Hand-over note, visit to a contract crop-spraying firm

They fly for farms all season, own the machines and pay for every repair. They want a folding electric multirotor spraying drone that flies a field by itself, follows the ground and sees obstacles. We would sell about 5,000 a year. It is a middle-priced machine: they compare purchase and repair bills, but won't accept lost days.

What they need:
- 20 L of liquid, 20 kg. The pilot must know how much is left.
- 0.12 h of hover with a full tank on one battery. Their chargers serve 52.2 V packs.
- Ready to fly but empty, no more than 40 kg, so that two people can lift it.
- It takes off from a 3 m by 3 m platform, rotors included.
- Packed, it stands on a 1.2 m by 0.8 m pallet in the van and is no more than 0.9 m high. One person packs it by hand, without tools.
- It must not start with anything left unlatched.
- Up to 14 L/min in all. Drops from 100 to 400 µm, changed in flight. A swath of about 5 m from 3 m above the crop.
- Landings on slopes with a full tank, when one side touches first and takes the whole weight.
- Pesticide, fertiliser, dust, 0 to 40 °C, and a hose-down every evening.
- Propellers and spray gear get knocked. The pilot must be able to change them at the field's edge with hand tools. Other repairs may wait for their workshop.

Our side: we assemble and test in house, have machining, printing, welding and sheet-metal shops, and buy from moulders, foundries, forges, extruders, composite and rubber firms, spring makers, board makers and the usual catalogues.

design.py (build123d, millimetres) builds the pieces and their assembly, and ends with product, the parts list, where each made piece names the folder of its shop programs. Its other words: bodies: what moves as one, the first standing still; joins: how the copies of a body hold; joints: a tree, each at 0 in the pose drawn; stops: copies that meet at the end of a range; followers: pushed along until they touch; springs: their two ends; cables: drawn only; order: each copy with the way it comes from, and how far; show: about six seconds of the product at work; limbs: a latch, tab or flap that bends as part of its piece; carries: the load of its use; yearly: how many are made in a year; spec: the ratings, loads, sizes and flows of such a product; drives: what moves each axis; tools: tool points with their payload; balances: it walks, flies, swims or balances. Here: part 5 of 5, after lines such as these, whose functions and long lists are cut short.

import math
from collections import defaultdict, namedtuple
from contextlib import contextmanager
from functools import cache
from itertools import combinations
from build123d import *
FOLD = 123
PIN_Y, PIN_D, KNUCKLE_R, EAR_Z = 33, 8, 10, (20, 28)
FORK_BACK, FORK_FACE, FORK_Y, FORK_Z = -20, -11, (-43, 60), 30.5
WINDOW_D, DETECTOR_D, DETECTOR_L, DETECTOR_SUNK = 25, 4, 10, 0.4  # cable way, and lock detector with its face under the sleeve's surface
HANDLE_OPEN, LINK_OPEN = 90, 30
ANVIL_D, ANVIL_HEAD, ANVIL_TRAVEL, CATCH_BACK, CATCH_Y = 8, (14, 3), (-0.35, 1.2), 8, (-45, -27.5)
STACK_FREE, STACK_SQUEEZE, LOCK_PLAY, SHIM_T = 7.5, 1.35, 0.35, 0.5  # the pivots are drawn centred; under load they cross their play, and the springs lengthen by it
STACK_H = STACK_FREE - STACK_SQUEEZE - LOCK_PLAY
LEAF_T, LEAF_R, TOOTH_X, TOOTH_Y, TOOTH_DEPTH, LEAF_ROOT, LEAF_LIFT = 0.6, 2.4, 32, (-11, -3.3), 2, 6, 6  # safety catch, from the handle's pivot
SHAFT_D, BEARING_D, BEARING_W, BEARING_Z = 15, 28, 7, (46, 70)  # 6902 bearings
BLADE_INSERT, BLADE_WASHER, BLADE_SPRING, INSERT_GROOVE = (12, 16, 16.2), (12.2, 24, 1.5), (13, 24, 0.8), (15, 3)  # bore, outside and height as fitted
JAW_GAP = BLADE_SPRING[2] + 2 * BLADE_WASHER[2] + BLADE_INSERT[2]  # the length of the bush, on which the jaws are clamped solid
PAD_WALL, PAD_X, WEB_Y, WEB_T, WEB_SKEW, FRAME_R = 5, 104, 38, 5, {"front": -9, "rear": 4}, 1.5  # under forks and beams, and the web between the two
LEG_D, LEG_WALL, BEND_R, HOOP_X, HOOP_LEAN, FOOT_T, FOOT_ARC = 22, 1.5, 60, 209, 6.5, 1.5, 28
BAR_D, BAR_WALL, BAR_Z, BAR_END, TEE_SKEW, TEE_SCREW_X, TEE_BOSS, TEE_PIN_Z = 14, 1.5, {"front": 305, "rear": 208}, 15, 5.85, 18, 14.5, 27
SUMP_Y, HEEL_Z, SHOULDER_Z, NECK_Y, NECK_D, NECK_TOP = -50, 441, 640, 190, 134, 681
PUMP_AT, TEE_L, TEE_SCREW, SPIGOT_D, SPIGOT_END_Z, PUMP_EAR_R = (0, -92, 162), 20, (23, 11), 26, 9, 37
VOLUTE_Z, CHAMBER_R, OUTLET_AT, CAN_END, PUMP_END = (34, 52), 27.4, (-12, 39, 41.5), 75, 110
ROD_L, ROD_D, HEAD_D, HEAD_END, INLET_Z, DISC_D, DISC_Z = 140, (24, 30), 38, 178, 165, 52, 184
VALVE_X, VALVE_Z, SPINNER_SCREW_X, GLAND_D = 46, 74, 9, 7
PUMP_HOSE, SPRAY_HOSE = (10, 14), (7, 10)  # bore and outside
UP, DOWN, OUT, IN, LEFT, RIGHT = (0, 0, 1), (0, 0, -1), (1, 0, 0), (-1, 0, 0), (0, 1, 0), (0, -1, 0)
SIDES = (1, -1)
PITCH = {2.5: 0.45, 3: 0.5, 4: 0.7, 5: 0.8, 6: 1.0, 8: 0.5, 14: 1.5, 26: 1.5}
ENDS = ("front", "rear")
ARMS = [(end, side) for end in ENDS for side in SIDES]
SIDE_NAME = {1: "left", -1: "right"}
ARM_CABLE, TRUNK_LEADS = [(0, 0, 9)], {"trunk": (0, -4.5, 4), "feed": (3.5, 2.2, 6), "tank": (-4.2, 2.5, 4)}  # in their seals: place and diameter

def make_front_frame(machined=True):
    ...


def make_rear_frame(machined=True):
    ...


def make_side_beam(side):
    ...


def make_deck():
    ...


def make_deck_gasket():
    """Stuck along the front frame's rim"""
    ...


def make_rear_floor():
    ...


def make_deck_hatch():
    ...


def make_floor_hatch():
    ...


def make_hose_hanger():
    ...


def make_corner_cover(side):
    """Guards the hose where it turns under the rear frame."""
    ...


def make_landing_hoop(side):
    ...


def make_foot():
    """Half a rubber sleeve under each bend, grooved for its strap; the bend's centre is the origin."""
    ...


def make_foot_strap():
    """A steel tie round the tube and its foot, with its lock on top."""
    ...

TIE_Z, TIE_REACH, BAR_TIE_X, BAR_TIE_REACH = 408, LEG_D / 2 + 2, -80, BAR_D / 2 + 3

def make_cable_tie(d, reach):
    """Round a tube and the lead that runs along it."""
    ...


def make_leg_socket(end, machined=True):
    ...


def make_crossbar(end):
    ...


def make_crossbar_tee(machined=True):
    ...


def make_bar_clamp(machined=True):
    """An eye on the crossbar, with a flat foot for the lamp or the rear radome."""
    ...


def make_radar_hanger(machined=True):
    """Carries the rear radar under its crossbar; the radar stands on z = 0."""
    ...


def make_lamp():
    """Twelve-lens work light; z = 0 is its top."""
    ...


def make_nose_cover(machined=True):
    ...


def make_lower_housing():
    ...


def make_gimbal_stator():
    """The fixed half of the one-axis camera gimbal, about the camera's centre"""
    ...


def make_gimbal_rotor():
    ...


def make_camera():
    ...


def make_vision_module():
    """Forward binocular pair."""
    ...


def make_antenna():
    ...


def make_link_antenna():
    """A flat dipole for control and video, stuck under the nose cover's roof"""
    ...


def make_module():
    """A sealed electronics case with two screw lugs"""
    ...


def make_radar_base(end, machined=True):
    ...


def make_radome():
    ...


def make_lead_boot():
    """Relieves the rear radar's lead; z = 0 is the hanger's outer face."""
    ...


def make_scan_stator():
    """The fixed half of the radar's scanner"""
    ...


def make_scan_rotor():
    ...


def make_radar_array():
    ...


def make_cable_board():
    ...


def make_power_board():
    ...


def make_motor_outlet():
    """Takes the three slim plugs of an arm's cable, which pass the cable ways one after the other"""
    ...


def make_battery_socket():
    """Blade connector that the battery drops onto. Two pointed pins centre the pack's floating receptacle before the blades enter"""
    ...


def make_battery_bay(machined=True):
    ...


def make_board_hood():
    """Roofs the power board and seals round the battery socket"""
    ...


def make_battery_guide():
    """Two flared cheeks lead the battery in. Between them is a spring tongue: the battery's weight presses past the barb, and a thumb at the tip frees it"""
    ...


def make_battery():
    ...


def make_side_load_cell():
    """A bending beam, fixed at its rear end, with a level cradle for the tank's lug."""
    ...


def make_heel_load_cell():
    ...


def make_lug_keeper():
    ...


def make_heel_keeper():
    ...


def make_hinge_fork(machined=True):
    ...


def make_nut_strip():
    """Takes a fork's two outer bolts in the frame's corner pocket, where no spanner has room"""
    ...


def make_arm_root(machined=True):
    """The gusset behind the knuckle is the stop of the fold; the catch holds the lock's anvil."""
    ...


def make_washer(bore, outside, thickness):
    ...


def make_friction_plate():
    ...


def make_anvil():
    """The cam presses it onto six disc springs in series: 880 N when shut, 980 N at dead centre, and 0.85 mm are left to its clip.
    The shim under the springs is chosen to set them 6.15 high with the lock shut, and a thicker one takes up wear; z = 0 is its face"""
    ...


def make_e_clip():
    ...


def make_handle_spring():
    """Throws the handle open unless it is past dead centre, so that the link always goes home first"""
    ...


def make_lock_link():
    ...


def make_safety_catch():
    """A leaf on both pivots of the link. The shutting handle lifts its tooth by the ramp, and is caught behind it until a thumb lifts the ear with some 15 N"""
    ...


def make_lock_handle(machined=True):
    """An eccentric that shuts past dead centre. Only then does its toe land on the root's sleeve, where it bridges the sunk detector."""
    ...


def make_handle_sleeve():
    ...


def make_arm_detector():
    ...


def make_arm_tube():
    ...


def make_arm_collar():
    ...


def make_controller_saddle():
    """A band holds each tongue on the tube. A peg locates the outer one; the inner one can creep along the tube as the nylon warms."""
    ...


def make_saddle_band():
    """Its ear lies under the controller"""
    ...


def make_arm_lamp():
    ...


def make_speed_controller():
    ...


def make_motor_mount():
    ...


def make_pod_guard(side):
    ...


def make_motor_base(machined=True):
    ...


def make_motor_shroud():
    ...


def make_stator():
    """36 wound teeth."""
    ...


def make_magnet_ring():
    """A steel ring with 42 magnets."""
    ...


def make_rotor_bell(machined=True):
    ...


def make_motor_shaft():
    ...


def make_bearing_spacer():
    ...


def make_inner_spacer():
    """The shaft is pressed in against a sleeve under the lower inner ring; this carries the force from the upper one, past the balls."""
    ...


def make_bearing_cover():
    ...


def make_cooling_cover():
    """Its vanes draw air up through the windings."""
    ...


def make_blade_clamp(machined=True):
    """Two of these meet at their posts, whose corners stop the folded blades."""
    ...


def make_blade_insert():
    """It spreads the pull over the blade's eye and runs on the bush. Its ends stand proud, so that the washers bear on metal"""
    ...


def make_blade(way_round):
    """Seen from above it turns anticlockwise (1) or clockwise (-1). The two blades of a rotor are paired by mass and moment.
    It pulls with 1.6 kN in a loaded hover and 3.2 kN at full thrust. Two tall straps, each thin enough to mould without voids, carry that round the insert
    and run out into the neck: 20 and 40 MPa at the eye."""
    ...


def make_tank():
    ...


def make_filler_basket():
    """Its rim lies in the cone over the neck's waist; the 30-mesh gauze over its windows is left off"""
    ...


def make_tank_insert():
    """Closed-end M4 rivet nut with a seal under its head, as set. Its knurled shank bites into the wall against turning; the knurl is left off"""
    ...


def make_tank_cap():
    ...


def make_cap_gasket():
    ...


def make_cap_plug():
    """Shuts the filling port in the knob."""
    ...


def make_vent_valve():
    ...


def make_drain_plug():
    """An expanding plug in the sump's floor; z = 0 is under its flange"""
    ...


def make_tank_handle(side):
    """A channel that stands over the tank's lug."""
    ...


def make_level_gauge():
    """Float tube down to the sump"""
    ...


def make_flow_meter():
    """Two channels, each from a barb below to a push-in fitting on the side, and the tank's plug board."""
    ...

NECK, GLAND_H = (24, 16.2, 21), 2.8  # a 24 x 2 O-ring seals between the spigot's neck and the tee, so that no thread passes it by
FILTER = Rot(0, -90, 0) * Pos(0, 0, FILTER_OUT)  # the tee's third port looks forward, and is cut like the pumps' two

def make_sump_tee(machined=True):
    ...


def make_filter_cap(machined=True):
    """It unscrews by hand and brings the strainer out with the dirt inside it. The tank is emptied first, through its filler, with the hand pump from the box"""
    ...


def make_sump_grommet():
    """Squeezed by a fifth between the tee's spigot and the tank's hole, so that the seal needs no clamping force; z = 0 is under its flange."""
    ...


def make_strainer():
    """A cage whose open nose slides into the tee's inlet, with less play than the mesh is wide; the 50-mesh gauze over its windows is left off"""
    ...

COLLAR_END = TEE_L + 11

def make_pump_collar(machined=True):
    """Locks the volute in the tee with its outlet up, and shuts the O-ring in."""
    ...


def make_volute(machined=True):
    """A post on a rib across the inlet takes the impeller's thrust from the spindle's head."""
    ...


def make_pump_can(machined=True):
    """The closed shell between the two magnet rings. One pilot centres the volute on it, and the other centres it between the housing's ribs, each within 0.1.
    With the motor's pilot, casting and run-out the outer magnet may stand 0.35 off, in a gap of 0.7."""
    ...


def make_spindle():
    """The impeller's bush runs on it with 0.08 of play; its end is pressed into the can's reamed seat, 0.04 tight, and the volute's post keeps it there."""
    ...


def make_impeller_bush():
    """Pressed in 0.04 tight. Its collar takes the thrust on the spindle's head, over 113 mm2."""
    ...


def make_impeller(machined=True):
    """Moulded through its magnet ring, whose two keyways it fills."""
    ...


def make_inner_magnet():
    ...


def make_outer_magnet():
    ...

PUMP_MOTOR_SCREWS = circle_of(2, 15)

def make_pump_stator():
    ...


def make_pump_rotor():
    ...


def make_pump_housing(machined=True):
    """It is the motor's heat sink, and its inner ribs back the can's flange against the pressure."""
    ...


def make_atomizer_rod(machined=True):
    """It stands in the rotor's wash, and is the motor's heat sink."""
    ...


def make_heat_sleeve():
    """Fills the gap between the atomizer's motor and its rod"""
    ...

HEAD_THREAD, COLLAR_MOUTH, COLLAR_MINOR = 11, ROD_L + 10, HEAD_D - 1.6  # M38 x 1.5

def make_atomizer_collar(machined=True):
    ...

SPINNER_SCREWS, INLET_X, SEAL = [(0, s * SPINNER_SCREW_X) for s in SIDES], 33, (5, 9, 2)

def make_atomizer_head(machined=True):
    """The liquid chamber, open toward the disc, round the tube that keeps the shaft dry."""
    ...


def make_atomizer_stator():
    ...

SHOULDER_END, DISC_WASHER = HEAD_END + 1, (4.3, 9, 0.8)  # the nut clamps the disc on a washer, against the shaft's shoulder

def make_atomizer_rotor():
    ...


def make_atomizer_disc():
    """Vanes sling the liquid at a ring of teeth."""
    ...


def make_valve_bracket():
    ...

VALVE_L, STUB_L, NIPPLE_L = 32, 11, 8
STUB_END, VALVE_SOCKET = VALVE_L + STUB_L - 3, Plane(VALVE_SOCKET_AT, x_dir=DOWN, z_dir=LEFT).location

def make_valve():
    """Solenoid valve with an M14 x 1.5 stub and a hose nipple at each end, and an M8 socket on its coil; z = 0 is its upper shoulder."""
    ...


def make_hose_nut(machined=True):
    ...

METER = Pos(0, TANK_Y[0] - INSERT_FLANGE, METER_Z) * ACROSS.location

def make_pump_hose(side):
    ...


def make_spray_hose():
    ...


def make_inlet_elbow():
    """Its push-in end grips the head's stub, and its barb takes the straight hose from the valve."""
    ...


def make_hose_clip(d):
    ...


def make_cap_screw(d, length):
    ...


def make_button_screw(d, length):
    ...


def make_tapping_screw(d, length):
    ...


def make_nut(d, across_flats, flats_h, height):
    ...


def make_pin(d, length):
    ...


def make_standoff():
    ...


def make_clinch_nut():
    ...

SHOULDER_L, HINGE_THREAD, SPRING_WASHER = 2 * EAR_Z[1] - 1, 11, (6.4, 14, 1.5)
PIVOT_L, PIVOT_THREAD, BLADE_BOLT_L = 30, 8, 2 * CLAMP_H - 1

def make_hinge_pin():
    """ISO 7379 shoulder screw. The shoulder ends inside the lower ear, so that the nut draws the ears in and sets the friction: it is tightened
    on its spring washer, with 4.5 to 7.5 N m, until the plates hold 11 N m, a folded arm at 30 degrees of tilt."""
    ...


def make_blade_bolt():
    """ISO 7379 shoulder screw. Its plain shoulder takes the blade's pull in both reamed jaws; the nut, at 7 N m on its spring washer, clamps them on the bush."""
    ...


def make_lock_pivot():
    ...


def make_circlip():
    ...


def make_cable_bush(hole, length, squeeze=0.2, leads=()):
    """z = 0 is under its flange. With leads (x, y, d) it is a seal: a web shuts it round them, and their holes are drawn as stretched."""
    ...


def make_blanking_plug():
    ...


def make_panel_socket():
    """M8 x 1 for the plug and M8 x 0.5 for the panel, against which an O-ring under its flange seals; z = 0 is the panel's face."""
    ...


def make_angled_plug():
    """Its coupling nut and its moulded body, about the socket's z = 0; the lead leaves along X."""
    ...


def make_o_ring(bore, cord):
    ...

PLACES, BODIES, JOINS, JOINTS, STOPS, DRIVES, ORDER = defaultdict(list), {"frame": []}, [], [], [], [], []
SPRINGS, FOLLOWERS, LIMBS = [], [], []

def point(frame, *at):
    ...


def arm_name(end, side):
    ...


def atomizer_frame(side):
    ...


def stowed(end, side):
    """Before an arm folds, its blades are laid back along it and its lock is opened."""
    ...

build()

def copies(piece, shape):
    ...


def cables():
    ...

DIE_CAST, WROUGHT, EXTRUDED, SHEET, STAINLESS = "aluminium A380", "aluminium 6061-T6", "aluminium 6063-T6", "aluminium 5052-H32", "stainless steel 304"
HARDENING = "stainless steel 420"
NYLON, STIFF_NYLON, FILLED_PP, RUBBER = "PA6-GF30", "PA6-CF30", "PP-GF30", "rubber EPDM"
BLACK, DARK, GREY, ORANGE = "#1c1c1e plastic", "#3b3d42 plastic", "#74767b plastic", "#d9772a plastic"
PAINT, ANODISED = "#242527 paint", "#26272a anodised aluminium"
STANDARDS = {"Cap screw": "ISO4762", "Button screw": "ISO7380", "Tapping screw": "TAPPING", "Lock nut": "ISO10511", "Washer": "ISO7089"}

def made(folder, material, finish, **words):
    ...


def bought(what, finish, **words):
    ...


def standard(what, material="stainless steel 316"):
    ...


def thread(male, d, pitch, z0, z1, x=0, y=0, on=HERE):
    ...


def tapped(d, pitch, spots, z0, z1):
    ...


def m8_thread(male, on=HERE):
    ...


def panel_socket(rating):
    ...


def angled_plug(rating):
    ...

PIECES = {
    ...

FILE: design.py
    "Arm detector": bought("sealed inductive proximity switch 4 x 10, 12 V, 1.5 mm range", "stainless steel", grams=1),
    "Arm tube": bought("carbon fibre tube 42 x 39, cut and drilled", "#2b2c2f plastic", grams=186, material="carbon fibre"),
    "Arm collar": made("arm_collar", RUBBER, "black rubber"),
    "Controller saddle": made("controller_saddle", NYLON, DARK),
    "Saddle band": bought("black-coated stainless open-ended ear clamp 7 x 0.6, 42 to 46", "blackened steel", grams=6, flexible=True),
    "Arm lamp": bought("LED position lamp 12 V 1 W", "white plastic", grams=6),
    "Speed controller": bought("potted FOC speed controller 60 V 120 A with sockets, PWM throttle, CAN, enable input and overcurrent trip", "#8d8e92 paint", grams=290),
    "Motor mount": made("motor_mount", EXTRUDED, ANODISED),
    "Left pod guard": made("left_pod_guard", NYLON, DARK),
    "Right pod guard": made("right_pod_guard", NYLON, DARK),
    "Motor base": made("motor_base", DIE_CAST, PAINT),
    "Motor shroud": made("motor_shroud", "ASA", "#dcdde0 plastic"),
    "Stator": bought("frameless outrunner motor 10028, 59 rpm/V, 52 V 4600 W, varnished", "copper", grams=640),
    "Magnet ring": bought("frameless outrunner motor 10028, 59 rpm/V, 52 V 4600 W, varnished", "zinc steel", grams=450),
    "Rotor bell": made("rotor_bell", WROUGHT, ANODISED),
    "Motor shaft": made("motor_shaft", "stainless steel 303", "stainless steel"),
    "Bearing spacer": made("bearing_spacer", WROUGHT, "aluminium"),
    "Inner spacer": made("inner_spacer", WROUGHT, "aluminium"),
    "Bearing cover": made("bearing_cover", NYLON, BLACK),
    "Cooling cover": made("cooling_cover", NYLON, "#b4b5b9 plastic"),
    "Blade clamp": made("blade_clamp", WROUGHT, ANODISED),
    "Clockwise blade": made("clockwise_blade", STIFF_NYLON, "#3d3e41 plastic"),
    "Anticlockwise blade": made("anticlockwise_blade", STIFF_NYLON, "#3d3e41 plastic"),
    "Blade insert": made("blade_insert", "phosphor bronze", "bronze"),
    "Blade washer": bought("steel-backed PTFE thrust washer 12 x 24 x 1.5", "grey plastic", grams=3.5),
    "Blade spring": bought("stainless wave spring washer 13 x 24 x 0.5, 1.2 mm free, 280 N at 0.8", "stainless steel", grams=1.3),  # holds the blade with 0.4 N m
    "Blade bush": bought("ground stainless spacer bush 8 x 12 x 20", "stainless steel", material=STAINLESS),
    "Blade bolt": bought("zinc-flake coated shoulder screw ISO 7379 8 x 30, M6, 12.9", "blackened steel", grams=18, threads=[thread(True, 6, 1, -BLADE_BOLT_L, -BLADE_BOLT_L - HINGE_THREAD)]),
    "Tank": made("tank", "HDPE", "#efedeb plastic"),
    "Tank insert": bought("closed-end stainless rivet nut M4 with knurled shank and sealing head", "stainless steel", grams=3, set=True, threads=tapped(4, 0.7, [(0, 0)], -4, -13)),
    "Filler basket": bought("filler basket 128 x 85, 30 mesh", "white plastic", material="PP"),
    "Tank cap": made("tank_cap", "PP", GREY),
    "Cap gasket": made("cap_gasket", "foam", "black rubber"),  # closed-cell EPDM sponge
    "Cap plug": made("cap_plug", RUBBER, "dark grey rubber"),
    "Vent valve": bought("push-in breather valve 6 mm", DARK, grams=1),

    "Left tank handle": made("left_tank_handle", NYLON, BLACK),
    "Right tank handle": made("right_tank_handle", NYLON, BLACK),
    "Level gauge": bought("continuous level gauge 440 mm 12 V", GREY, grams=80),
    "Gauge seal": bought("ORING 16x2", "black rubber", material="rubber FKM"),
    "Flow meter": bought("two-channel electromagnetic flow meter 12 V with plug board", BLACK, grams=170),
    "Sump tee": made("sump_tee", FILLED_PP, BLACK, threads=[*[thread(False, SPIGOT_D, 1.5, s * (TEE_L - GLAND_H), s * 7) for s in SIDES], thread(False, SPIGOT_D, 1.5, TEE_L - GLAND_H, 7, on=FILTER)]),
    "Filter cap": made("filter_cap", FILLED_PP, BLACK, threads=[thread(True, SPIGOT_D, 1.5, SPIGOT_END_Z, NECK[1])]),
    "Sump grommet": bought("EPDM top-hat tank grommet 21 x 25", "black rubber", material=RUBBER),
    "Strainer": bought("push-in suction strainer 15.5 x 67, 50 mesh", "white plastic", material="PP"),
    "Drain plug": bought("EPDM expanding drain plug 12", "black rubber", material=RUBBER),
    "Pump collar": made("pump_collar", FILLED_PP, BLACK, threads=[thread(False, SPIGOT_D, 1.5, TEE_L, COLLAR_END)]),
    "Volute": made("volute", FILLED_PP, BLACK, threads=[thread(True, SPIGOT_D, 1.5, *run) for run in ((SPIGOT_END_Z, NECK[1]), (NECK[2], VOLUTE_Z[0] - 2.5))]),
    "Pump can": made("pump_can", FILLED_PP, BLACK),
    "Spindle": bought("ground ceramic pump spindle 5 x 26 with 13 mm thrust head", "white plastic", grams=2, material="ceramic"),
    "Impeller": made("impeller", FILLED_PP, BLACK),
    "Impeller bush": bought("flanged carbon-graphite pump bush 5 x 7 x 19", BLACK, grams=1),
    "Inner magnet": bought("six-pole magnetic coupling 0.4 N m, sheathed", "stainless steel", grams=37),
    "Outer magnet": bought("six-pole magnetic coupling 0.4 N m, sheathed", "zinc steel", grams=110),
    "Pump stator": bought("sealed IP67 brushless motor 4628 with built-in CAN driver, 52 V 140 W", "aluminium", grams=150, threads=tapped(3, 0.5, PUMP_MOTOR_SCREWS, PUMP_END - 3, PUMP_END - 10)),
    "Pump rotor": bought("sealed IP67 brushless motor 4628 with built-in CAN driver, 52 V 140 W", "steel", grams=50),
    "Pump housing": made("pump_housing", DIE_CAST, PAINT),
    "Collar seal": bought("ORING 24x2", "black rubber", material="rubber FKM"),
    "Can seal": bought("ORING 54x2", "black rubber", material="rubber FKM"),
    "Atomizer rod": made("atomizer_rod", DIE_CAST, PAINT),
    "Heat sleeve": bought("thermal gap pad 3 W/m K, rolled", "grey rubber", material="silicone"),
    "Atomizer collar": made("atomizer_collar", FILLED_PP, ORANGE, threads=[thread(False, HEAD_D, 1.5, COLLAR_MOUTH, ROD_L - 0.5)]),
    "Atomizer head": made("atomizer_head", FILLED_PP, BLACK, threads=[thread(True, HEAD_D, 1.5, ROD_L, ROD_L + HEAD_THREAD)]),
    "Atomizer stator": bought("sealed IP67 brushless motor 2236 with built-in CAN driver, 52 V 60 W, long stainless shaft", "aluminium", grams=60, threads=tapped(3, 0.5, SPINNER_SCREWS, ROD_L, ROD_L - 6.5)),
    "Atomizer rotor": bought("sealed IP67 brushless motor 2236 with built-in CAN driver, 52 V 60 W, long stainless shaft", "stainless steel", grams=26, threads=[thread(True, 4, 0.7, DISC_Z + 8.5, DISC_Z + 1)]),
    "Shaft seal": bought("FKM lip seal 5 x 9 x 2", "black rubber", material="rubber FKM"),
    "Seal screw M3x8": bought("stainless socket cap seal screw M3 x 8, FKM O-ring under its head", "stainless steel", grams=1, threads=[thread(True, 3, 0.5, 0, -8)]),
    "Seal screw M4x8": bought("stainless button head seal screw M4 x 8, FKM O-ring under its head", "stainless steel", grams=1, threads=[thread(True, 4, 0.7, 0, -8)]),
    "Atomizer disc": made("atomizer_disc", "acetal (POM)", DARK),
    "Valve bracket": made("valve_bracket", NYLON, BLACK),
    "Valve": bought("solenoid valve 42 to 60 V 4 W, normally shut, with a sealed M8 socket", BLACK, grams=75, threads=[thread(True, 14, 1.5, -STUB_L, 0), thread(True, 14, 1.5, STUB_END, VALVE_L), m8_thread(True, VALVE_SOCKET)]),
    "Nose socket": panel_socket("6 poles, 30 V 2 A, with its lead to the cable board"),
    "Nose plug": angled_plug("6 poles, 30 V 2 A"),
    "Atomizer socket": panel_socket("4 poles, 60 V 4 A, with a coiled lead whose slim plug goes into the motor"),
    "Atomizer plug": angled_plug("4 poles, 60 V 4 A"),
    "Valve plug": angled_plug("3 poles, 60 V 4 A"),
    "Hose nut": made("hose_nut", FILLED_PP, ORANGE, threads=[thread(False, 14, 1.5, 0, 8.6)]),
    "Left pump hose": bought("braided silicone hose 10 x 14", "white rubber", material="silicone"),
    "Right pump hose": bought("braided silicone hose 10 x 14", "white rubber", material="silicone"),
    "Spray hose": bought("EPDM hose 7 x 10", "black rubber", material=RUBBER),
    "Inlet elbow": bought("push-in elbow 8 with hose barb 7", BLACK, grams=4),
    "Hose clip 14": standard("open-ended ear hose clip 14"),
    "Hose clip 10": standard("open-ended ear hose clip 10"),
    "Cable bush 7": bought("push-in sealing grommet 7 for a 4 mm lead", "black rubber", material=RUBBER),
    "Blanking plug": bought("push-in EPDM blanking plug 7 x 26", "black rubber", material=RUBBER),
    # These are slit, and go round their leads after the plugs have passed the bare holes
    "Cable bush 10": bought("slit push-in rubber grommet 10", "black rubber", material=RUBBER),
    "Cable bush 18": bought("slit push-in rubber grommet 18", "black rubber", material=RUBBER),
    "Cable bush 25": bought("slit push-in rubber grommet 25", "black rubber", material=RUBBER),
    "Fork grommet": bought("slit push-in rubber sleeve grommet 25 x 24", "black rubber", material=RUBBER),
    "Fork seal": bought("slit IP65 sealing sleeve grommet 25 x 24 for a 9 mm cable", "black rubber", material=RUBBER),
    "Riser seal": bought("slit IP65 sealing grommet 18 for a 9 mm cable", "black rubber", material=RUBBER),
    "Trunk seal": bought("slit IP65 sealing grommet 18 for one 6 mm and two 4 mm leads", "black rubber", material=RUBBER),
    "Bearing outer ring": standard("BEARING 6902", HARDENING),
    "Bearing inner ring": standard("BEARING 6902", HARDENING),
    "Circlip": bought("stainless circlip DIN 471 15", "stainless steel", grams=1, flexible=True),
    "Spring washer M6": bought("stainless conical spring washer DIN 6796 6", "stainless steel", grams=1.5),
    "Root pin": standard("ISO2338 4x6"),
    "Clinch nut M3": standard("CLINCH M3"),
    "Standoff": standard("STANDOFF M4x30"),
    "Thin nut M8": bought("stainless panel nut M8 x 0.5", "stainless steel", material=STAINLESS, threads=[thread(False, 8, PITCH[8], 0, 3)]),
    "Thin nut M10": standard("ISO4035 M10"),
    # Screws are A4-80; those that end in a tapped hole carry a nylon locking patch
    **{name: standard(f"{STANDARDS[kind]} {size}") for name in PLACES for kind, _, size in [name.rpartition(" ")] if kind in STANDARDS},
}


def show():
    each = lambda part, value, ends=ENDS: {f"{arm_name(end, side)} {part}": value for end in ends for side in SIDES}
    scan = lambda turns: {f"{end} radar": 360 * turns for end in ENDS}
    spray = {f"{name} {part}": 2880 for name in SIDE_NAME.values() for part in ("pump", "atomizer")}
    parked = {joint: value + 1440 * ("rotor" in joint) for arm in ARMS for joint, value in stowed(*arm).items() if "lock" not in joint}
    return [{"move": {**each("rotor", 360), **scan(1), "camera": 45}, "seconds": 1},
            {"move": {**each("rotor", 1440), **scan(3), **spray}, "seconds": 2, "steady": True},
            {"move": {**parked, **each("lock catch", LEAF_LIFT), "camera": 0}, "seconds": 0.8},
            {"move": each("lock handle", HANDLE_OPEN), "seconds": 0.3},
            {"move": {**each("lock link", LINK_OPEN), **each("lock catch", 0)}, "seconds": 0.3},
            {"move": each("arm", FOLD, ["rear"]), "seconds": 1},
            {"move": each("arm", FOLD, ["front"]), "seconds": 1}]


if __name__ == "__main__":
    assembly = Compound(children=[
        *copies("Front frame", make_front_frame()),  # Front frame
        *copies("Rear frame", make_rear_frame()),  # Rear frame
        *copies("Left beam", make_side_beam(1)),  # Left beam
        *copies("Right beam", make_side_beam(-1)),  # Right beam
        *copies("Deck", make_deck()),  # Deck
        *copies("Deck gasket", make_deck_gasket()),  # Deck gasket
        *copies("Rear floor", make_rear_floor()),  # Rear floor
        *copies("Deck hatch", make_deck_hatch()),  # Deck hatch
        *copies("Floor hatch", make_floor_hatch()),  # Floor hatch
        *copies("Hose hanger", make_hose_hanger()),  # Hose hanger
        *copies("Left corner cover", make_corner_cover(1)),  # Left corner cover
        *copies("Right corner cover", make_corner_cover(-1)),  # Right corner cover
        *copies("Left hoop", make_landing_hoop(1)),  # Left hoop
        *copies("Right hoop", make_landing_hoop(-1)),  # Right hoop
        *copies("Foot", make_foot()),  # Foot
        *copies("Foot strap", make_foot_strap()),  # Foot strap
        *copies("Bar tie", make_cable_tie(BAR_D, BAR_TIE_REACH)),  # Bar tie
        *copies("Cable tie", make_cable_tie(LEG_D, TIE_REACH)),  # Cable tie
        *copies("Front leg socket", make_leg_socket("front")),  # Front leg socket
        *copies("Rear leg socket", make_leg_socket("rear")),  # Rear leg socket
        *copies("Front crossbar", make_crossbar("front")),  # Front crossbar
        *copies("Rear crossbar", make_crossbar("rear")),  # Rear crossbar
        *copies("Crossbar tee", make_crossbar_tee()),  # Crossbar tee
        *copies("Bar clamp", make_bar_clamp()),  # Bar clamp
        *copies("Radar hanger", make_radar_hanger()),  # Radar hanger
        *copies("Lead boot", make_lead_boot()),  # Lead boot
        *copies("Lamp", make_lamp()),  # Lamp
        *copies("Nose cover", make_nose_cover()),  # Nose cover
        *copies("Lower housing", make_lower_housing()),  # Lower housing
        *copies("Gimbal stator", make_gimbal_stator()),  # Gimbal stator
        *copies("Gimbal rotor", make_gimbal_rotor()),  # Gimbal rotor
        *copies("Camera", make_camera()),  # Camera
        *copies("Vision module", make_vision_module()),  # Vision module
        *copies("Antenna", make_antenna()),  # Antenna
        *copies("Link antenna", make_link_antenna()),  # Link antenna
        *copies("Avionics module", make_module()),  # Avionics module
        *copies("Radio module", make_module()),  # Radio module
        *copies("Spray module", make_module()),  # Spray module
        *copies("Front radar base", make_radar_base("front")),  # Front radar base
        *copies("Rear radar base", make_radar_base("rear")),  # Rear radar base
        *copies("Radome", make_radome()),  # Radome
        *copies("Scan stator", make_scan_stator()),  # Scan stator
        *copies("Scan rotor", make_scan_rotor()),  # Scan rotor
        *copies("Radar array", make_radar_array()),  # Radar array
        *copies("Cable board", make_cable_board()),  # Cable board
        *copies("Power board", make_power_board()),  # Power board
        *copies("Motor outlet", make_motor_outlet()),  # Motor outlet
        *copies("Battery socket", make_battery_socket()),  # Battery socket
        *copies("Battery bay", make_battery_bay()),  # Battery bay
        *copies("Board hood", make_board_hood()),  # Board hood
        *copies("Battery guide", make_battery_guide()),  # Battery guide
        *copies("Battery", make_battery()),  # Battery
        *copies("Side load cell", make_side_load_cell()),  # Side load cell
        *copies("Heel load cell", make_heel_load_cell()),  # Heel load cell
        *copies("Lug keeper", make_lug_keeper()),  # Lug keeper
        *copies("Heel keeper", make_heel_keeper()),  # Heel keeper
        *copies("Hinge fork", make_hinge_fork()),  # Hinge fork
        *copies("Nut strip", make_nut_strip()),  # Nut strip
        *copies("Arm root", make_arm_root()),  # Arm root
        *copies("Hinge pin", make_hinge_pin()),  # Hinge pin
        *copies("Friction plate", make_friction_plate()),  # Friction plate
        *copies("Lock link", make_lock_link()),  # Lock link
        *copies("Lock handle", make_lock_handle()),  # Lock handle
        *copies("Handle sleeve", make_handle_sleeve()),  # Handle sleeve
        *copies("Handle spring", make_handle_spring()),  # Handle spring
        *copies("Lock pivot", make_lock_pivot()),  # Lock pivot
        *copies("Anvil", make_anvil()),  # Anvil
        *copies("Disc springs", make_washer(ANVIL_D + 0.2, 2 * ANVIL_D, STACK_H)),  # Disc springs
        *copies("Lock shim", make_washer(ANVIL_D + 0.1, 2 * ANVIL_D, SHIM_T)),  # Lock shim
        *copies("Safety catch", make_safety_catch()),  # Safety catch
        *copies("E-clip", make_e_clip()),  # E-clip
        *copies("Arm detector", make_arm_detector()),  # Arm detector
        *copies("Arm tube", make_arm_tube()),  # Arm tube
        *copies("Arm collar", make_arm_collar()),  # Arm collar
        *copies("Controller saddle", make_controller_saddle()),  # Controller saddle
        *copies("Saddle band", make_saddle_band()),  # Saddle band
        *copies("Arm lamp", make_arm_lamp()),  # Arm lamp
        *copies("Speed controller", make_speed_controller()),  # Speed controller
        *copies("Motor mount", make_motor_mount()),  # Motor mount
        *copies("Left pod guard", make_pod_guard(1)),  # Left pod guard
        *copies("Right pod guard", make_pod_guard(-1)),  # Right pod guard
        *copies("Motor base", make_motor_base()),  # Motor base
        *copies("Motor shroud", make_motor_shroud()),  # Motor shroud
        *copies("Stator", make_stator()),  # Stator
        *copies("Magnet ring", make_magnet_ring()),  # Magnet ring
        *copies("Rotor bell", make_rotor_bell()),  # Rotor bell
        *copies("Motor shaft", make_motor_shaft()),  # Motor shaft
        *copies("Bearing spacer", make_bearing_spacer()),  # Bearing spacer
        *copies("Inner spacer", make_inner_spacer()),  # Inner spacer
        *copies("Bearing cover", make_bearing_cover()),  # Bearing cover
        *copies("Cooling cover", make_cooling_cover()),  # Cooling cover
        *copies("Blade clamp", make_blade_clamp()),  # Blade clamp
        *copies("Clockwise blade", make_blade(-1)),  # Clockwise blade
        *copies("Anticlockwise blade", make_blade(1)),  # Anticlockwise blade
        *copies("Blade insert", make_blade_insert()),  # Blade insert
        *copies("Blade washer", make_washer(*BLADE_WASHER)),  # Blade washer
        *copies("Blade spring", make_washer(*BLADE_SPRING)),  # Blade spring
        *copies("Blade bush", make_washer(PIN_D + 0.05, BLADE_INSERT[0] - 0.05, JAW_GAP)),  # Blade bush
        *copies("Blade bolt", make_blade_bolt()),  # Blade bolt
        *copies("Tank", make_tank()),  # Tank
        *copies("Tank insert", make_tank_insert()),  # Tank insert
        *copies("Filler basket", make_filler_basket()),  # Filler basket
        *copies("Tank cap", make_tank_cap()),  # Tank cap
        *copies("Cap gasket", make_cap_gasket()),  # Cap gasket
        *copies("Cap plug", make_cap_plug()),  # Cap plug
        *copies("Vent valve", make_vent_valve()),  # Vent valve
        *copies("Left tank handle", make_tank_handle(1)),  # Left tank handle
        *copies("Right tank handle", make_tank_handle(-1)),  # Right tank handle
        *copies("Level gauge", make_level_gauge()),  # Level gauge
        *copies("Gauge seal", make_o_ring(16, 2)),  # Gauge seal
        *copies("Flow meter", make_flow_meter()),  # Flow meter
        *copies("Sump tee", make_sump_tee()),  # Sump tee
        *copies("Filter cap", make_filter_cap()),  # Filter cap
        *copies("Sump grommet", make_sump_grommet()),  # Sump grommet
        *copies("Strainer", make_strainer()),  # Strainer
        *copies("Drain plug", make_drain_plug()),  # Drain plug
        *copies("Pump collar", make_pump_collar()),  # Pump collar
        *copies("Volute", make_volute()),  # Volute
        *copies("Pump can", make_pump_can()),  # Pump can
        *copies("Spindle", make_spindle()),  # Spindle
        *copies("Impeller", make_impeller()),  # Impeller
        *copies("Impeller bush", make_impeller_bush()),  # Impeller bush
        *copies("Inner magnet", make_inner_magnet()),  # Inner magnet
        *copies("Outer magnet", make_outer_magnet()),  # Outer magnet
        *copies("Pump stator", make_pump_stator()),  # Pump stator
        *copies("Pump rotor", make_pump_rotor()),  # Pump rotor
        *copies("Pump housing", make_pump_housing()),  # Pump housing
        *copies("Collar seal", make_o_ring(NECK[0], 2)),  # Collar seal
        *copies("Can seal", make_o_ring(54, 2)),  # Can seal
        *copies("Atomizer rod", make_atomizer_rod()),  # Atomizer rod
        *copies("Heat sleeve", make_heat_sleeve()),  # Heat sleeve
        *copies("Atomizer collar", make_atomizer_collar()),  # Atomizer collar
        *copies("Atomizer head", make_atomizer_head()),  # Atomizer head
        *copies("Atomizer stator", make_atomizer_stator()),  # Atomizer stator
        *copies("Atomizer rotor", make_atomizer_rotor()),  # Atomizer rotor
        *copies("Shaft seal", make_washer(SEAL[0], SEAL[1] + 0.2, SEAL[2])),  # Shaft seal
        *copies("Atomizer disc", make_atomizer_disc()),  # Atomizer disc
        *copies("Valve bracket", make_valve_bracket()),  # Valve bracket
        *copies("Valve", make_valve()),  # Valve
        *copies("Nose socket", make_panel_socket()),  # Nose socket
        *copies("Nose plug", make_angled_plug()),  # Nose plug
        *copies("Atomizer socket", make_panel_socket()),  # Atomizer socket
        *copies("Atomizer plug", make_angled_plug()),  # Atomizer plug
        *copies("Valve plug", make_angled_plug()),  # Valve plug
        *copies("Hose nut", make_hose_nut()),  # Hose nut
        *copies("Left pump hose", make_pump_hose(1)),  # Left pump hose
        *copies("Right pump hose", make_pump_hose(-1)),  # Right pump hose
        *copies("Spray hose", make_spray_hose()),  # Spray hose
        *copies("Inlet elbow", make_inlet_elbow()),  # Inlet elbow
        *copies("Hose clip 14", make_hose_clip(PUMP_HOSE[1])),  # Hose clip 14
        *copies("Hose clip 10", make_hose_clip(SPRAY_HOSE[1])),  # Hose clip 10
        *copies("Cable bush 7", make_cable_bush(GLAND_D, 3, 0.35)),  # Cable bush 7
        *copies("Cable bush 10", make_cable_bush(10, 3)),  # Cable bush 10
        *copies("Cable bush 18", make_cable_bush(18, 5)),  # Cable bush 18
        *copies("Cable bush 25", make_cable_bush(WINDOW_D, PAD_WALL)),  # Cable bush 25
        *copies("Fork grommet", make_cable_bush(WINDOW_D, PAD_WALL - FORK_BACK - 1)),  # Fork grommet
        *copies("Fork seal", make_cable_bush(WINDOW_D, PAD_WALL - FORK_BACK - 1, 0.35, ARM_CABLE)),  # Fork seal
        *copies("Riser seal", make_cable_bush(18, 5, 0.35, ARM_CABLE)),  # Riser seal
        *copies("Trunk seal", make_cable_bush(18, 5, 0.35, TRUNK_LEADS.values())),  # Trunk seal
        *copies("Blanking plug", make_blanking_plug()),  # Blanking plug
        *copies("Bearing outer ring", make_washer(19.7, BEARING_D, BEARING_W)),  # Bearing outer ring
        *copies("Bearing inner ring", make_washer(SHAFT_D, 19.2, BEARING_W)),  # Bearing inner ring
        *copies("Circlip", make_circlip()),  # Circlip
        *copies("Root pin", make_pin(4, 6)),  # Root pin
        *copies("Standoff", make_standoff()),  # Standoff
        *copies("Thin nut M8", make_nut(8, 11, 3, 3)),  # Thin nut M8
        *copies("Thin nut M10", make_nut(10, 16, 5, 5)),  # Thin nut M10
        *copies("Clinch nut M3", make_clinch_nut()),  # Clinch nut M3
        *copies("Lock nut M3", make_nut(3, 5.5, 2.4, 4)),  # Lock nut M3
        *copies("Lock nut M4", make_nut(4, 7, 3.2, 5)),  # Lock nut M4
        *copies("Lock nut M5", make_nut(5, 8, 4.7, 6.2)),  # Lock nut M5
        *copies("Lock nut M6", make_nut(6, 10, 5.2, 7)),  # Lock nut M6
        *copies("Washer M4", make_washer(*DISC_WASHER)),  # Washer M4
        *copies("Spring washer M6", make_washer(*SPRING_WASHER)),  # Spring washer M6
        *copies("Seal screw M3x8", make_cap_screw(3, 8)),  # Seal screw M3x8
        *copies("Seal screw M4x8", make_button_screw(4, 8)),  # Seal screw M4x8
        *copies("Cap screw M3x10", make_cap_screw(3, 10)),  # Cap screw M3x10
        *copies("Cap screw M4x10", make_cap_screw(4, 10)),  # Cap screw M4x10
        *copies("Cap screw M4x12", make_cap_screw(4, 12)),  # Cap screw M4x12
        *copies("Cap screw M4x16", make_cap_screw(4, 16)),  # Cap screw M4x16
        *copies("Cap screw M4x35", make_cap_screw(4, 35)),  # Cap screw M4x35
        *copies("Cap screw M4x40", make_cap_screw(4, 40)),  # Cap screw M4x40
        *copies("Cap screw M5x20", make_cap_screw(5, 20)),  # Cap screw M5x20
        *copies("Cap screw M5x22", make_cap_screw(5, 22)),  # Cap screw M5x22
        *copies("Button screw M3x8", make_button_screw(3, 8)),  # Button screw M3x8
        *copies("Button screw M3x12", make_button_screw(3, 12)),  # Button screw M3x12
        *copies("Button screw M3x16", make_button_screw(3, 16)),  # Button screw M3x16
        *copies("Button screw M3x25", make_button_screw(3, 25)),  # Button screw M3x25
        *copies("Button screw M3x30", make_button_screw(3, 30)),  # Button screw M3x30
        *copies("Button screw M4x8", make_button_screw(4, 8)),  # Button screw M4x8
        *copies("Button screw M4x10", make_button_screw(4, 10)),  # Button screw M4x10
        *copies("Button screw M4x12", make_button_screw(4, 12)),  # Button screw M4x12
        *copies("Button screw M4x16", make_button_screw(4, 16)),  # Button screw M4x16
        *copies("Tapping screw 2.9x9.5", make_tapping_screw(2.9, 9.5)),  # Tapping screw 2.9x9.5
        *copies("Tapping screw 2.9x13", make_tapping_screw(2.9, 13)),  # Tapping screw 2.9x13
    ])

product = {
    "name": "Folding four-rotor spraying drone, 20 L",
    "yearly": 5000,
    "pieces": PIECES,
    "bodies": BODIES,
    "joins": JOINS,
    "joints": JOINTS,
    "stops": STOPS,
    "springs": SPRINGS,
    "followers": FOLLOWERS,
    "limbs": LIMBS,
    "drives": DRIVES,
    "tools": [{"on": "Tank-1", "at": [0, 85, 450], "payload_kg": 20}],
    "balances": True,
    # 52.2 V rail (44 to 59.9 V): battery (its own switch, precharge and fuse) -> battery socket -> power board; 144 A in a loaded hover, 350 A peak.
    #   Rotor motors: outlets J2 to J5 -> 9 mm arm cable (two 6 mm2 PTFE cores, PWM, CAN; 34 A in a loaded hover; slim plugs at both ends) -> speed controller,
    #     120 A -> three 4.5 mm phase leads; sensorless, no brake. Each controller lights its two position lamps through 1.6 mm leads.
    #   Six branches, each behind a fuse of its own on the power board (currents at 44 V):
    #     each pump, 8 A slow (4 A rated, 8 A peak): 6 mm lead, soldered in at J8 -> the flow meter's plug board -> 4 mm lead -> built-in driver;
    #     each side's atomizer and valve, 4 A (1.9 A rated, 3.7 A peak): J7 -> 6 mm feed -> cable board -> 4 mm leads through beam and arm
    #       -> M8 plugs under the pod, so that either is changed in the field. The atomizers have built-in drivers; the spray module switches the valves to ground;
    #     flight, 2 A (0.4 A), and accessories, 3.15 A (1.3 A): J7 -> feed -> the cable board's converters.
    # Eight 12 V rails, each from a current-limited 100 V, 1 A step-down converter of its own on the cable board:
    #   on the flight branch: avionics, 0.5 A, backed up through a diode by the auxiliary rail; radio, 0.67 A;
    #   on the accessories' branch: each radar array, 0.67 A; both scan motors, 0.67 A; vision module, camera and gimbal motor with its encoder, 0.58 A;
    #     lamp, 0.83 A; auxiliary, 0.45 A (spray module, three load cells, flow meter and level gauge).
    # Signals: a PWM line of its own takes each rotor's throttle through the 4 mm trunk. Three separate CAN buses, each with two terminators, run at 125 kbit/s,
    #   where stubs of 2 m are allowed: motors (reports of controllers and battery), sensors (radars, vision, gimbal, lamp, spray module) and spray
    #   (pumps, atomizers, meter, cells). The radio has a serial line to the avionics, a 2 mm video coax from the camera, and coaxes to two RTK and two link antennas.
    #   Each arm's detector sees its lock's handle shut, and reaches that arm's controller by a flat lead: with a lock open no motor starts; in flight it only warns.
    # Both boards are varnished, and every socket on them is sealed (IP67) and latched or screwed. The front radar and the vision module plug into M8 sockets in the deck.
    # Stop: there is no button on the airframe. The remote takes the throttle off all four PWM lines, and the battery's switch cuts every rail.
    "cables": cables(),
    "order": ORDER,
    "show": show(),
    "carries": [{"on": ["Tank-1"], "newtons": 196}],
    "spec": {"grams": 37400,  # 28.0 kg and the 9.4 kg battery
             "size": [None, None, 780], "volts": 52.2, "watts": 7500, "run_hours": 0.12,  # in a loaded hover
             "loads": [{"on": f"Rotor bell-{k}", "newtons": 285, "way": list(UP)} for k in range(1, 5)],  # full thrust, at 15 N m and 2440 rpm
             "flows": [{"of": "water", "bar": 2, "in": [0, SUMP_Y, PUMP_AT[2]], "out": point(METER, side * 31, 24, 14), "bore": 6} for side in SIDES]
             + [{"of": "water", "bar": 2, "in": point(atomizer_frame(side), VALVE_X, 0, VALVE_Z - 10), "out": point(atomizer_frame(side), 11, 0, HEAD_END - 1), "bore": 4} for side in SIDES]},
}
